**Kick-off: single-port press-fit cage for SFP28 modules**

Our switch and network-card groups need a shielded cage that presses into a finished board without solder. It sits over a separate 20-contact connector, guides the transceiver module onto it, latches it, and pushes it free on release. We expect 1,000,000 a year and aim for $0.60 each, complete.

**Fixed neighbours**
- Module (SFF-8432): 13.55 × 8.55 mm, in a 14.0 × 8.95 mm port. Its rear lies 47.5 mm behind the mouth, 47.7 mm at the longest. Its triangular latch post is 2.65 mm wide, 2.6 mm long and 0.65 mm deep, with the shoulder 2.5 mm behind the mouth. The module's bail wedges the latch down.
- Board (INF-8074): 1.5 mm or thicker. The datum is its front edge, 7 mm behind the mouth. Plated holes of 0.85 to 1.05 mm stand in rows 14.25 mm apart: near row at 4.5, 14.5, 24.5, 27.3, 32, 34.5 and 37 mm; far row at 9.5, 19.5, 27.3, 29.5, 32, 37 and 39.5 mm; three across the rear at 41.6 mm. The connector zone runs from 26.8 to 41.3 mm, and its solder pads end at 40.5 mm. The keep-out is 16.25 mm wide and ends at 42.3 mm.
- Panel: cut-out 15.25 × 10.4 mm, lower edge 0.4 mm below the board's top. Ports are 16.25 mm apart.

**Targets**
- Shell 48.8 mm long at most; whole cage 6 g at most.
- Holds a latched module against 91.2 N along the axis, and 33.4 N at 40° to it, to any side, without lasting bend.
- Insertion 34 N at most, of which connector and drag take 18 N.
- A released module moves out 0.3 mm or more against 3 N of drag.
- Grounds to the panel on all four sides, and to the board around the connector.
- Cooling openings 3 mm across at most; the module gives off 1.5 W into air at 1.5 m/s.
- Works from −40 to 85 °C.
- Pressed in by a flat tool from above.

**Design reasoning**

**What 0.6 mm a side has to hold**

The port is 14.0 mm wide and the panel cut-out 15.25 mm. That leaves 0.625 mm on each side for the wall and a sprung ground contact. A die-cast wall of 0.6 mm would leave 0.025 mm for the contact, so the shell is sheet metal.

I take 0.25 mm sheet. The body is then 14.5 × 9.45 mm outside at the mouth, with 0.375 mm left beside it and 0.30 mm above it. About 2,200 mm² × 0.25 mm × 0.0087 g/mm³ gives 4.8 g. Sheet of 0.4 mm would weigh 7.7 g and break the 6 g limit.

**One blank or several**

A base with a separate lid is easier to fold, but it needs a second die and more joints. Separate latch and ejector springs add more of both. At $0.60, I cut roof, walls, floor, rear wall, pins, latch and ejector from one blank in a progressive die.

That blank must also be a spring. Hard nickel silver yields at about 585 MPa, welds well and needs no plating. The die asks for one thickness, inside bend radii of about 0.25 mm, and reliefs where folds end.

The floor folds from the near wall, on a 6.8 mm stretch between two pins. Its flange laps the far wall, catches on two lanced tabs and takes five laser spots. If the far wall carries half of a 91.2 N pull, each spot sees 9.1 N. The flange starts 7.5 mm behind the mouth, which leaves the front free for the panel contacts. There both walls turn in as flaps and are butt welded to the floor, so that a slanting cable pull doesn't work on loose wall ends.

**A latch that must dip but not touch**

A module lying on the port's floor carries its post 0.65 mm below that surface. The latch's holding edge stands 0.38 mm above the surface, so it must drop 1.03 mm.

The latch is a tongue 4.9 mm wide, cut from the floor, with its holding edge 9.15 mm from the root. With a rigid root, the stress would be 1.5·E·t·δ/L² = 1.5 × 125,000 × 0.25 × 1.03 / 84 ≈ 575 MPa, just under yield; at the full travel of 1.13 mm it would be about 630 MPa, over yield. The floor around the root also gives, so I estimate about 410 MPa at full travel; that give has to be worked out before release, and the latch must be tested. An 8 mm tongue would reach about 750 MPa at 1.03 mm by the same sum.

The tongue rises to a knee over the board's edge, where its underside starts 0.49 mm above the board. A lip turned down at 45° leads the post on. The triangular window leaves two legs of about 0.8 mm beside its widest point: 91.2 / (2 × 0.8 × 0.25) = 228 MPa.

**Pushing the module out from 1 mm of space**

Between the module's rear and the inside of a rear wall there is at most 48.8 − 0.25 − 47.5 = 1.05 mm. No useful coil spring fits. Instead, the rear end of each side wall turns inward as a leaf, 6.9 mm high at the root and tapered to 0.6 mm at the tip, so that it bends along its length.

A seated module of 47.5 mm bends the leaves 0.7 mm. I estimate 11 N/mm each, so 15 N together, within the 16 N that the insertion limit leaves. At the fold the stress is 7.7 N × 4.94 mm × 6 / (6.65 × 0.25²) ≈ 550 MPa. Latched, the module sits 0.15 mm further out and feels 12 N. On release it moves until the leaves balance 3 N of drag, which is about 0.4 mm.

**Sixteen pins under three walls**

Every press-fit pin stands directly under a wall: six near, seven far, three at the rear. A flat tool on the roof therefore presses them all. Each is an eye of the needle, 0.2 mm wider than its hole, whose two beams close as it enters. Its widest point lies 0.95 mm below the board's top, well inside a 1.5 mm board. A short plain leg enters the remaining near hole.

Six pins have 0.25 mm steps that stop the cage on the board.

**Grounding to the panel**

Fingers cut from the body's own sheet would save a part. At equal size, though, 0.25 mm sheet is 125 times as stiff as 0.05 mm foil, since stiffness goes with thickness cubed. I use spring-temper phosphor bronze foil, nickel plated.

One collar carries six arched fingers over the roof and four on each wall. They stand 0.64 mm proud, which is 0.27 mm beyond the cut-out at the sides and 0.34 mm at the top. Under the floor the gap is 0.65 mm, so those arches stand 0.82 mm high. They are two identical small springs, one on each side of the latch and 0.75 mm clear of it. Foil under the tongue would block its travel.

The foil parts are also made in progressive dies, with the arches formed in the flat. Shallow dimples nest in matching ones on the body and locate the laser spots.

**Closing the gap to the board**

The steps leave 0.25 mm under the walls. A 0.4 mm sheet of conductive silicone sponge fills it, squeezed by 0.15 mm, or 37.5%. It is die-cut, and its tight holes stretch over the pins' eyes. Its window takes in the whole connector zone and ends 0.8 mm behind the solder pads.

**Letting heat out and keeping noise in**

The roof has twelve 2 mm vents in three staggered rows. At 28 Gb/s the signal's fundamental reaches 14 GHz, a wavelength of 21 mm, so each vent is under a tenth of it. Each side wall also has two narrow slots with shallow stamped marks.

**Order of assembly**

1. Close the body round a mandrel, catch the flange and rear ears on their tabs, then weld the flange and the mouth flaps.
2. Weld the two floor springs under the mouth.
3. Lower the collar over the mouth and weld its front band at 14 spots.
4. Push the gasket over the pins, after all welding.
5. Gauge port, latch and pins.

There are no bought parts; strip, foil and sponge come as stock.

**Check against the brief**

- Port 14.0 × 8.95 mm: met between the faces; the weld dimples stand 0.04 mm in, which still clears the 13.55 × 8.55 mm module.
- Shell length: met as drawn, 48.7 mm against 48.8 mm; the rear fold must hold the 0.1 mm between them.
- Mass: met by calculation, about 5 g against 6 g.
- Keep-out: width drawn at the full 16.25 mm, so neighbouring gaskets meet edge to edge. Neither width nor length is shown to be met, for cutting tolerance and the squeezed sponge's bulge come on top; the outline must be drawn in by both. At the back the gasket ends on the keep-out's rear line, since 0.7 mm more would press on copper that the host may use. That leaves under 0.4 mm of sponge behind the rear pins, and less once the outline is drawn in; a fitting trial must show whether the narrow strip survives being pushed over the rear pins' eyes.
- 91.2 N pull: to be tested; the window's legs see 228 MPa.
- 33.4 N at 40°: to be tested.
- Insertion 34 N: missed for the longest module, at about 38 N (2 × 11 N/mm × 0.9 mm, plus the 18 N allowed). At 47.5 mm the estimate is 33 N, to be tested; the latch has sprung up before the stop and adds nothing there. The leaves must become longer and so softer, 8.8 N/mm each at most (2 × 8.8 N/mm × 0.9 mm + 18 N = 33.8 N); their length has to be worked out so that the longest module also leaves them under yield and release keeps its 0.3 mm, and that module's insertion force is then to be tested. In the flat blank the leaves' tips end only 0.2 mm short of the rear ears, so the ears must be moved with them, without weakening the wall over the rearmost pins. The model that follows doesn't have the longer leaves, and they hold up its release.
- Release: to be tested; estimated 0.4 mm against 3 N.
- Panel ground: contacts on all four sides, but 6.4 mm of the lower edge has no finger, to leave the latch free. That is three times the tenth of a wavelength kept for the vents, so this point isn't settled: the leakage has to be worked out, a contact that clears the latch added if it is too high, and shielding tested.
- Board ground: sponge surrounds the connector; contact resistance is to be tested.
- Vents: met, 2 mm against 3 mm. Cooling at 1.5 W: to be tested.
- −40 to 85 °C: to be tested.
- Flat press tool: met in layout, if the tool ends behind the collar's arches; pressing force is to be tested.
- $0.60: not costed; quotes at 1,000,000 a year are still to be had. The single blank, the unplated body and the shared floor spring serve it.

Two margins are thin. A panel whose front face lies under the holding edge stops the latch at 1.03 mm, exactly what a module lying on the floor needs. One that reaches further forward stops it sooner, and the release wedge must then lift the module. I have to ask the switch and network-card groups where their panels' faces lie; one that far forward needs a relief under the latch. The longest module, at 47.7 mm, bends the leaves 0.9 mm; the sum above then gives about 700 MPa, which is over yield, so they take some set; the longer leaves must cure that too.

design.py (build123d, millimetres) builds the pieces and their assembly, and ends with product, the parts list, where each made piece names the folder of its shop programs. Its other words: bodies: what moves as one, the first standing still; joins: how the copies of a body hold; flexible: thin and springy; order: each copy with the way it comes from, and how far; show: about six seconds of the product at work; stands: false if it is held, hung or bolted down; mounted: what a wall, door or bench holds; part_of: the larger machine; limbs: a latch, tab or flap that bends as part of its piece; yearly: how many are made in a year; spec: the ratings, loads, sizes and flows of such a product.

FILE: design.py
"""Single-port SFP28 press-fit cage. In every piece the mouth is at x = 0 and the floor's underside at z = 0."""
from math import radians, tan

from build123d import *


# Body: SFP cage to SFF-8432
T, BEND_R, PORT_W, PORT_H, LENGTH = 0.25, 0.25, 14, 8.95, 48.7
SIDE, HEIGHT = PORT_W / 2 + T, PORT_H + 2 * T
ROW, CORNER = SIDE - T / 2, BEND_R + T  # middle of a side wall; outside radius of a fold
GAP = 0.03  # between sheets that are welded or caught together
LAP = ROW + T + GAP  # middle of a sheet that laps a side wall
VENT_D, VENT_PITCH, VENTS = 2, 9, 4
VENT_ROWS = [(-16.3, -3.95), (-11.8, 0), (-16.3, 3.95)]
CORNER_SLOTS = [(-1.7, -3.1), (-5, -6.4)]
SLOT_XS, SLOT_Z, SLOT_L, SLOT_W = (-19.1, -39.6), 5.15, 2.1, 0.45
PADS = [(-0.7, 6.9, 0.5, 1.3), (0, 4.4, 1.9, 0.45)]  # raised above and below each slot: (x from it, z, length, width)
PAD_R, PAD_H, DOT_X, DOT_Z, DOT_D, DOT_H = 0.2, 0.1, 0.5, 7.1, 0.6, 0.04  # with a dimple beside the upper one
NOTCH_X, REAR_W = -46.4, 12.9
EAR_X, EAR_Z, EAR_H, WINDOW_X, WINDOW = -44, 3.1, 3, -45.45, 1.5
CATCH_L, CATCH_W, CATCH_H, CATCH_PLAY = 0.9, 1, 0.35, 0.2
FOOT_X, RELIEF_W, RELIEF_Z = -47.2, 0.4, 1
FLOOR_X = -29.9  # the floor's end, ahead of the connector
PIN_BAY_Y, PIN_BAY_W = -3.13, 1.7  # the near pins are cut out of the floor as far as this
HEEL_Y = -6.25  # the die carries the floor on one near fold: a punched slot parts it from the heels of the other two
SEAM_X, SEAM_H, SEAM_XS, SEAM_Z = -7.5, 3.7, (-11.5, -21.5), 2.1  # flange that closes the far wall
SEAM_WELD_XS = [-9 - 5 * i for i in range(5)]  # laser spots that pass half the latch's load to the far wall

# Kick-out leaves: the module's rear, 47.5 behind the mouth, bends them 0.7; together they push a latched module with 12 N
KICK_X, KICK_TOP, KICK_SLOT_Z = -48, 8.8, 5.3
KICK_BOTTOM, KICK_KINK_Y = 1.9, 6.2  # the root runs on down behind the ear
KICK_L, KICK_ANGLE, KICK_TRAVEL, KICK_TIP = 4.15, 15, 8.1, (6.1, 6.7)  # the tip meets the module above the connector

# Latch: takes the SFF-8432 post, 2.65 x 2.6 x 0.65, 2.5 behind the module's stop
LATCH_W, LATCH_CREST, LIP_L, LIP_ANGLE, LIP_R, LIP_CORNER = 4.9, -1.55, 0.9, 45, 0.5, 0.4  # the lip ends below the floor's top
LATCH_ROOT, LATCH_FOOT, LATCH_RISE, LATCH_H = -11, -9.5, 5.5, 0.4  # a knee over the board's edge keeps it off the board when bent
LATCH_TRAVEL = 7.5  # lowers the holding edge 1.13; the post of a module that lies on the floor is free at 1.03
HOLD_X, HOLD_W, HOLD_L = -2.35, 3.6, 3.8
BAY_W, BAY_L, BAY_R = 6.4, 2.3, 0.7

# Pins: SFP host footprint to INF-8074, as (distance behind the datum, hole)
DATUM, PIN_L, SHOULDER = -7, 3.45, 2.4
NECK, TIP, OVERSIZE, BEAM, EYE_Z, EYE_L = 0.7, 0.45, 0.2, 0.35, -1.65, 2.3
NECK_Z, BELLY_Z = -0.3, -1.2  # the belly lies well inside a 1.5 board
NEAR_PINS = [(4.5, 1.05), (14.5, 1.05), (24.5, 1.05), (32, 0.95), (34.5, 0.85), (37, 0.95)]
FAR_PINS = [(9.5, 1.05), (19.5, 1.05), (27.3, 0.95), (29.5, 1.05), (32, 0.95), (37, 0.95), (39.5, 1.05)]
REAR_PIN_YS = (-4.8, 0, 4.8)
STUB_X, STUB_L = DATUM - 27.3, 0.9  # short leg under the near wall, gripped by the gasket, its length
PINS = [  # (x, y, turned about z, hole); each stands under a wall, which presses it in
    *[(DATUM - d, -ROW, 0, hole) for d, hole in NEAR_PINS],
    *[(DATUM - d, ROW, 0, hole) for d, hole in FAR_PINS],
    *[(T / 2 - LENGTH, y, 90, 0.95) for y in REAR_PIN_YS],
]
STANDOFF_W, STANDOFF_H = 1.6, 0.25  # steps on six pins seat on the board, with the gasket squeezed 0.15
STANDOFFS = [*[(DATUM - d, -ROW) for d in (4.5, 24.5, 37)], *[(DATUM - d, ROW) for d in (9.5, 29.5, 37)]]

# EMI springs of spring-temper foil: they press on the SFP bezel cut-out, 15.25 x 10.4
FOIL, FOIL_R, SPRING_L, BAND = 0.05, 0.3, 6.75, 1.15
ARCH_FROM, ARCH_TO, ARCH_ANGLE, ARCH_R = -1.3, -6.45, 22, 5.7
FLOOR_ARCH_ANGLE, FLOOR_ARCH_R = 24, 3.9  # higher, for the cut-out ends 0.4 below the board
PRELOAD = 3  # degrees that a free arch is bent further, so that its rear band presses on the body
ARCH_X = (ARCH_FROM + ARCH_TO) / 2
ARCH, FLOOR_ARCH = ([(-SPRING_L, 0), (ARCH_TO, 0), (ARCH_X, (ARCH_X - ARCH_TO) * tan(radians(angle))), (ARCH_FROM, 0), (0, 0)]
                    for angle in (ARCH_ANGLE, FLOOR_ARCH_ANGLE))
SPAN, SIDE_SPAN, FINGER_PITCH, SLIT, SLIT_L = 6.85, (0.1, 8.6), 2.35, 0.55, 4.8
TOP_SLITS = [i * FINGER_PITCH for i in range(-2, 3)]
SIDE_SLITS = [1.85 + i * FINGER_PITCH for i in range(3)]
WELD_X, WELD_D, WELD_H = -0.65, 0.55, 0.04
TOP_WELD_YS, SIDE_WELD_ZS, FLOOR_WELD_YS = [(i - 2.5) * FINGER_PITCH for i in range(6)], [1.1 + i * 2.25 for i in range(4)], (3.9, 6)
FLOOR_SPRING_Y = sum(FLOOR_WELD_YS) / 2  # one on each side of the latch, and no foil under it, where the tongue comes down
FLOOR_SPAN = FLOOR_SPRING_Y - BAY_W / 2

# Gasket: fills the host keep-out, 16.25 wide
GASKET_T, GASKET_W, GASKET_FROM, GASKET_TO, GASKET_R = 0.4, 16.25, -9.8, DATUM - 42.3, 0.7
OPENING_W, OPENING_FROM, OPENING_TO = 12.2, DATUM - 26.8, DATUM - 41.3  # the INF-8074 connector zone, clear of the solder pads
GASKET_NOTCHES = [(x, y) for x, y, turned, _ in PINS if turned]  # the rear pins stand in notches of the opening
GASKET_HOLES = [*[pin[:2] for pin in PINS if pin[:2] not in STANDOFFS + GASKET_NOTCHES], (STUB_X, -ROW)]
GASKET_SLOT_W, GASKET_BAY_X = 0.5, LATCH_ROOT - CORNER  # slots for the standoffs and a bay under the latch
GASKET_HALF = [(GASKET_BAY_X, BAY_W / 2), (GASKET_FROM, BAY_W / 2), (GASKET_FROM, GASKET_W / 2), (GASKET_TO, GASKET_W / 2)]
GASKET_OUTLINE = [*GASKET_HALF, *[(x, -y) for x, y in reversed(GASKET_HALF)]]


def on_wall(s, x, z, along=(1, 0, 0)):
    """A place on the outside of the near (s = -1) or far (s = 1) wall."""
    return Plane((x, s * SIDE, z), along, (0, s, 0))


# Where the dies form the sheet: each plane lies on the body's outside and looks outward
CATCH_SHIFT = (WINDOW - CATCH_L) / 2 - CATCH_PLAY
CATCHES = [*[on_wall(s, WINDOW_X + CATCH_SHIFT, EAR_Z) for s in (-1, 1)], *[on_wall(1, x, SEAM_Z + CATCH_SHIFT, (0, 0, 1)) for x in SEAM_XS]]
MARKS = [([on_wall(s, x + shift, z) for s in (-1, 1) for x in SLOT_XS], length, width) for shift, z, length, width in PADS]
DOTS = [on_wall(s, x + DOT_X, DOT_Z) for s in (-1, 1) for x in SLOT_XS]
COLLAR_WELDS = [
    *[Plane((WELD_X, y, HEIGHT), (1, 0, 0), (0, 0, 1)) for y in TOP_WELD_YS],
    *[on_wall(s, WELD_X, z) for s in (-1, 1) for z in SIDE_WELD_ZS],
]
FLOOR_WELDS = [Plane((WELD_X, s * y, 0), (1, 0, 0), (0, 0, -1)) for s in (-1, 1) for y in FLOOR_WELD_YS]
SPRING_WELDS = [Plane((WELD_X, y - FLOOR_SPRING_Y, -FOIL), (1, 0, 0), (0, 0, -1)) for y in FLOOR_WELD_YS]
SEAM_WELDS = [on_wall(1, x, SEAM_Z).offset(LAP - ROW) for x in SEAM_WELD_XS]
CUT = Mode.SUBTRACT


def strip(plane, points, thickness=T, radii=(BEND_R,)):
    """Section of a bent strip, from the corners of its middle line and its inside radii, taken in turn."""
    with BuildSketch() as section:
        with BuildLine():
            FilletPolyline(*points, radius=[radii[i % len(radii)] + thickness / 2 for i in range(len(points) - 2)])
        trace(line_width=thickness)
    return plane * section.sketch


def block(*limits, mode=Mode.ADD):
    """Adds or cuts a box between limits in x, y and z."""
    with Locations(tuple(sum(pair) / 2 for pair in limits)):
        Box(*(abs(b - a) for a, b in limits), mode=mode)


def about(middle, size):
    return middle - size / 2, middle + size / 2


def emboss(places, top, height, thickness):
    """Raises the outline top at each place, with walls at 45 degrees; the back of the sheet follows."""
    with BuildPart() as bump:
        extrude(Pos(0, 0, height) * top, -height, taper=-45)
    add([place * bump.part for place in places])
    add([place.offset(-thickness) * bump.part for place in places], mode=CUT)


def dimple(places, diameter, depth, thickness):
    """Sinks a round dimple at each place."""
    with BuildSketch() as top:
        Circle(diameter / 2)
    emboss([place.offset(-thickness).reverse() for place in places], top.sketch, depth, thickness)


def needle(hole):
    """Eye-of-the-needle pin for a plated hole."""
    half, root, tip = (hole + OVERSIZE) / 2, (NECK / 2, NECK_Z), (TIP / 2, TIP / 3 - PIN_L)
    with BuildSketch() as pin:
        with BuildLine():
            Polyline((0, 0), (NECK / 2, 0), root)
            TangentArc((half, BELLY_Z), root, tangent=(0, 1))
            TangentArc((half, BELLY_Z), tip, tangent=(0, -1))
            TangentArc((0, -PIN_L), tip, tangent=(1, 0))
            mirror(about=Plane.YZ)
        make_face()
        with Locations((0, EYE_Z)):
            Ellipse(half - BEAM, EYE_L / 2, mode=CUT)
    return pin.sketch


def fingers(face, span, slits, profile=ARCH, crown=ARCH_R):
    """Adds an arch of foil on a face of the body, slit into fingers that a rear band ties together."""
    section = Plane(face.from_local_coords((0, min(span), FOIL / 2)), face.x_dir, -face.y_dir)
    extrude(strip(section, profile, FOIL, (FOIL_R, crown)), max(span) - min(span), dir=face.y_dir)
    for slit in slits:
        with BuildSketch() as slot:
            with Locations((ARCH_X, slit)):
                SlotOverall(SLIT_L, SLIT)
        extrude(face * slot.sketch, 1, mode=CUT)


def make_body(formed=True):
    """One blank, folded into roof, walls, floor and rear wall; formed adds the lances and embosses."""
    roof, floor, rear, back = HEIGHT - T / 2, T / 2, T / 2 - LENGTH, (-1, 0, 0)
    with BuildPart() as body:
        # Roof and side walls, with vents and slots
        extrude(strip(Plane.YZ, [(-ROW, CORNER), (-ROW, roof), (ROW, roof), (ROW, CORNER)]), -NOTCH_X, dir=back)
        with BuildSketch(Plane.XY.offset(HEIGHT)):
            with Locations(*[(x - i * VENT_PITCH, y) for x, y in VENT_ROWS for i in range(VENTS)]):
                Circle(VENT_D / 2)
        extrude(amount=-T, mode=CUT)
        with BuildSketch(Plane.XZ):
            with Locations(*[(x, SLOT_Z) for x in SLOT_XS]):
                SlotOverall(SLOT_L, SLOT_W)
        extrude(amount=SIDE, both=True, mode=CUT)

        # Floor, folded from the near wall; its flange laps the far wall, which turns in at the mouth and is butt welded to it
        extrude(strip(Plane.YZ, [(-ROW, CORNER + T), (-ROW, floor), (LAP, floor), (LAP, SEAM_H)]), -FLOOR_X, dir=back)
        block((0, SEAM_X), (SIDE, SIDE + 1), (0, SEAM_H), mode=CUT)
        block((0, SEAM_X), (0, SIDE), (0, CORNER), mode=CUT)
        extrude(strip(Plane.YZ, [(ROW, CORNER + T), (ROW, floor), (0, floor)]), -SEAM_X - GAP, dir=back)
        for x in SEAM_XS:
            block(about(x, WINDOW), (SIDE, SIDE + 1), about(SEAM_Z, WINDOW), mode=CUT)

        # Rear wall, folded from the roof, with an ear round each corner
        extrude(strip(Plane.XZ, [(NOTCH_X, roof), (rear, roof), (rear, 0)]), REAR_W / 2, both=True)
        block(about(rear, T), about(0, PORT_W), (0, EAR_Z))
        extrude(strip(Plane.XY.offset(EAR_Z), [(EAR_X, -LAP), (rear, -LAP), (rear, LAP), (EAR_X, LAP)]), EAR_H / 2, both=True)
        fillet(body.edges(Select.LAST).filter_by(Axis.Y).group_by(Axis.X)[-1], CORNER)

        for s in (-1, 1):
            wall = about(s * ROW, T)
            block((FLOOR_X - RELIEF_W, NOTCH_X), wall, (0, CORNER))
            block((NOTCH_X, CORNER - LENGTH), wall, (0, KICK_BOTTOM - T))
            block(about(FOOT_X, T), wall, (0, RELIEF_Z), mode=CUT)
            block(about(WINDOW_X, WINDOW), about(s * LAP, T), about(EAR_Z, WINDOW), mode=CUT)
            for ends in CORNER_SLOTS:
                block(ends, (s * SIDE, s * (SIDE - CORNER)), (HEIGHT - CORNER, HEIGHT), mode=CUT)
            # Kick-out leaf, tapered so that it bends evenly, with a slot through its fold
            kink, along = Vector(KICK_X, s * KICK_KINK_Y), Vector(0, -s).rotate(Axis.Z, s * KICK_ANGLE)
            leaf = strip(Plane.XY.offset(KICK_BOTTOM), [(NOTCH_X, s * ROW), (KICK_X, s * ROW), kink, kink + along * KICK_L])
            extrude(leaf, KICK_TOP - KICK_BOTTOM, dir=(0, 0, 1))
            with BuildSketch(Plane(kink, along, along.cross(Vector(0, 0, 1)))):
                for edge, tip in zip((KICK_BOTTOM, KICK_TOP), KICK_TIP):
                    Polygon((T / 2, edge), (KICK_L, tip), (KICK_L, edge), align=None)
            extrude(amount=T, both=True, mode=CUT)
            block((NOTCH_X, KICK_X - T), (s * SIDE, s * (SIDE - CORNER)), about(KICK_SLOT_Z, T), mode=CUT)

        # Pins beside the floor: the near ones are cut out of its blank, the far ones pass through its fold
        room, near = SHOULDER + 2 * RELIEF_W, [x for x, y, _, _ in PINS if x > FLOOR_X and y < 0]
        for x, y, _, _ in PINS:
            if x > FLOOR_X:
                block(about(x, room), about(y, 6 * T), (0, CORNER), mode=CUT)
                block(about(x, SHOULDER), about(y, T), (0, CORNER))
                if x in near:
                    block(about(x, PIN_BAY_W), (T - SIDE, PIN_BAY_Y - PIN_BAY_W / 2), (0, T), mode=CUT)
                    with Locations((x, PIN_BAY_Y - PIN_BAY_W / 2, floor)):
                        Cylinder(PIN_BAY_W / 2, T, mode=CUT)
                else:
                    block(about(x, room), about(LAP, T), (0, RELIEF_Z), mode=CUT)
        with BuildSketch(Plane.XZ.offset(SIDE)):
            with Locations((FLOOR_X - RELIEF_W / 2, 0), *[(x + s * (room - RELIEF_W) / 2, 0) for x in near for s in (-1, 1)]):
                SlotOverall(2 * RELIEF_Z, RELIEF_W, rotation=90)
        extrude(amount=-T, mode=CUT)
        for ends in ((SEAM_X + GAP, near[0]), (near[-1], FLOOR_X)):  # slots along the heels
            block(ends, about(HEEL_Y, T), (0, T), mode=CUT)
        for x, y, turned, hole in PINS:
            extrude(Location((x, y, 0), turned) * (Plane.XZ * needle(hole)), T / 2, both=True)
        block(about(STUB_X, NECK), about(-ROW, T), (-STUB_L, 0))
        for x, y in STANDOFFS:
            block(about(x, STANDOFF_W), about(y, T), (-STANDOFF_H, 0))

        # Latch tongue, cut from the floor: it rises to a rounded lip, and its window takes the module's post
        with BuildSketch():
            Rectangle(2 * BAY_L, BAY_W)
            Rectangle(2 * (CORNER - LATCH_ROOT), LATCH_W + 2 * T)
        extrude(amount=T, mode=CUT)
        fillet(body.edges().filter_by(Axis.Z).group_by(Axis.X)[-1].filter_by_position(Axis.Y, *about(0, BAY_W + 1)), BAY_R)
        knee, crest = (DATUM, floor + (DATUM - LATCH_FOOT) * tan(radians(LATCH_RISE))), Vector(LATCH_CREST, floor + LATCH_H)
        lip = crest + Vector(LIP_L, 0).rotate(Axis.Z, -LIP_ANGLE)
        extrude(strip(Plane.XZ, [(LATCH_ROOT - CORNER, floor), (LATCH_FOOT, floor), knee, crest, lip], radii=(LIP_R,)), LATCH_W / 2, both=True)
        fillet(body.edges(Select.LAST).filter_by(lambda e: abs(e.length - T) < 0.001).group_by(Axis.X)[-1], LIP_CORNER)
        with BuildSketch() as window:
            Polygon((HOLD_X, -HOLD_W / 2), (HOLD_X, HOLD_W / 2), (HOLD_X - HOLD_L, 0), align=None)
            fillet(window.vertices(), T)
        extrude(amount=1, mode=CUT)

        if formed:
            # The near flap at the mouth is parted in line with the far one, and the same pass of the laser welds both from below
            block((SEAM_X, SEAM_X + GAP), (HEEL_Y, -LATCH_W / 2), (0, T), mode=CUT)
            # Catches for the ears and the flange, lanced out of the walls
            end, low, high = CATCH_L / 2, -T / 2, CATCH_H - T / 2
            catch = strip(Plane.XZ, [(-end - T, low), (-end, low), (CATCH_H - end, high), (end, high)], radii=(T / 5,))
            with Locations(*[place.offset(low) for place in CATCHES]):
                Box(CATCH_L, CATCH_W, T, mode=CUT)
            for place in CATCHES:
                extrude(place * catch, CATCH_W / 2, both=True)
            for places, length, width in MARKS:
                with BuildSketch(mode=Mode.PRIVATE) as pad:
                    RectangleRounded(length, width, PAD_R)
                emboss(places, pad.sketch, PAD_H, T)
            dimple(DOTS, DOT_D, DOT_H, T)
            dimple(COLLAR_WELDS + FLOOR_WELDS + SEAM_WELDS, WELD_D, WELD_H, T)
    return body.part


def make_collar_spring(formed=True):
    """Fingers over the roof and both walls; the dimples of the front band nest in the body's and are welded."""
    y, z = SIDE + FOIL / 2, HEIGHT + FOIL / 2
    with BuildPart() as spring:
        extrude(strip(Plane.YZ, [(-y, SIDE_SPAN[0]), (-y, z), (y, z), (y, SIDE_SPAN[0])], FOIL, (FOIL_R,)), BAND, dir=(-1, 0, 0))
        fingers(Plane.XY.offset(HEIGHT), (-SPAN, SPAN), TOP_SLITS)
        for s in (-1, 1):
            fingers(on_wall(s, 0, 0), [-s * v for v in SIDE_SPAN], [-s * v for v in SIDE_SLITS])
        if formed:
            dimple([place.offset(FOIL) for place in COLLAR_WELDS], WELD_D, WELD_H, FOIL)
    return spring.part


def make_floor_spring(formed=True):
    """Two fingers under the floor, beside the latch; the dimples of the front band nest in the body's and are welded."""
    with BuildPart() as spring:
        fingers(Plane((0, 0, 0), (1, 0, 0), (0, 0, -1)), (-FLOOR_SPAN, FLOOR_SPAN), [0], FLOOR_ARCH, FLOOR_ARCH_R)
        fillet(spring.edges().filter_by(Axis.Z).group_by(Axis.X)[-1], BAY_R)
        if formed:
            dimple(SPRING_WELDS, WELD_D, WELD_H, FOIL)
    return spring.part


def make_gasket():
    """Conductive sponge between cage and board; its holes are stretched over the eyes and grip the necks."""
    with BuildPart() as gasket:
        with BuildSketch() as sheet:
            Polygon(*GASKET_OUTLINE, align=None)
            fillet(sheet.vertices(), GASKET_R)
            with Locations(((OPENING_FROM + OPENING_TO) / 2, 0)):
                RectangleRounded(OPENING_FROM - OPENING_TO, OPENING_W, GASKET_R, mode=CUT)
            for x, y in GASKET_NOTCHES:
                SlotCenterPoint((OPENING_TO, y), (x, y), NECK, mode=CUT)
            with Locations(*GASKET_HOLES):
                Circle(NECK / 2, mode=CUT)
            with Locations(*STANDOFFS):
                SlotCenterToCenter(STANDOFF_W, GASKET_SLOT_W, mode=CUT)
        extrude(amount=-GASKET_T)
    return gasket.part


if __name__ == "__main__":
    on_pins = Location((0, 0, PIN_L))
    assembly = Compound(children=[
        on_pins * make_body(),  # Body-1
        on_pins * make_collar_spring(),  # Collar spring-1
        *[on_pins * Pos(0, s * FLOOR_SPRING_Y) * make_floor_spring() for s in (-1, 1)],  # Floor spring
        on_pins * make_gasket(),  # Gasket-1
    ])

product = {
    "name": "SFP28 press-fit cage",
    "yearly": 1000000,
    "pieces": {
        "Body": {"folder": "body", "material": "nickel silver", "finish": "nickel silver"},  # C77000 hard, yield 585 MPa, for latch and leaves
        "Collar spring": {"folder": "collar_spring", "material": "phosphor bronze", "finish": "nickel", "flexible": True},
        "Floor spring": {"folder": "floor_spring", "material": "phosphor bronze", "finish": "nickel", "flexible": True},
        "Gasket": {"folder": "gasket", "material": "foam", "finish": "black rubber"},  # conductive silicone sponge
    },
    "bodies": {"cage": ["Body-1", "Collar spring-1", "Floor spring-1", "Floor spring-2", "Gasket-1"]},
    "joins": [
        ["Collar spring-1", "Body-1", "weld"],  # laser spots
        ["Floor spring-1", "Body-1", "weld"],  # laser spots
        ["Floor spring-2", "Body-1", "weld"],  # laser spots
        ["Gasket-1", "Body-1", "snap"],  # stretched over the eyes of the pins and caught behind them
    ],
    "limbs": [
        {"name": "latch", "of": "Body-1", "box": [[LATCH_ROOT, -(LATCH_W + T) / 2, -T], [0, (LATCH_W + T) / 2, 1]],
         "at": [LATCH_ROOT, 0, PIN_L + T / 2], "axis": [0, 1, 0], "range": [0, LATCH_TRAVEL]},
        *[{"name": name, "of": "Body-1", "at": [NOTCH_X, s * ROW, PIN_L + KICK_SLOT_Z], "axis": [0, 0, -s], "range": [0, KICK_TRAVEL],
           "box": [[KICK_X - T, min(s, s * (SIDE + GAP / 2)), KICK_BOTTOM - T / 2], [NOTCH_X, max(s, s * (SIDE + GAP / 2)), HEIGHT - CORNER]]}
          for name, s in (("near kick-out", -1), ("far kick-out", 1))],
    ],
    "order": [
        {"put": ["Body-1"]},
        {"put": ["Floor spring-1", "Floor spring-2"], "from": [0, 0, -1], "travel": 5},
        {"put": ["Collar spring-1"], "from": [0, 0, 1], "travel": 12},
        {"put": ["Gasket-1"], "from": [0, 0, -1], "travel": 5},
    ],
    "show": [
        {"move": {"latch": LATCH_TRAVEL}, "seconds": 1},
        {"move": {"near kick-out": KICK_TRAVEL, "far kick-out": KICK_TRAVEL}, "seconds": 1},
        {"move": {"latch": 0}, "seconds": 1},
        {"move": {"latch": LATCH_TRAVEL}, "seconds": 1},
        {"move": {"near kick-out": 0, "far kick-out": 0}, "seconds": 1},
        {"move": {"latch": 0}, "seconds": 1},
    ],
    "stands": False,
    "mounted": ["Body-1"],  # by its pins, pressed into the host's board
    "part_of": "network switch",
    "spec": {  # the cage stays on its board; only the module is swapped, by its own bail
        "mates": [["Body-1", "SFP cage"]],
        "size": [-GASKET_TO, GASKET_W, None],
        "grams": 5,
        "loads": [
            {"on": "Body-1", "newtons": 91.2, "way": [1, 0, 0], "at": [HOLD_X, 0, PIN_L + 0.6]},  # pull on a latched module
            {"on": "Body-1", "newtons": 33.4, "way": [1, 0, tan(radians(40))], "at": [0, 0, PIN_L + HEIGHT]},  # cable pulled aslant, to any side
        ],
    },
}
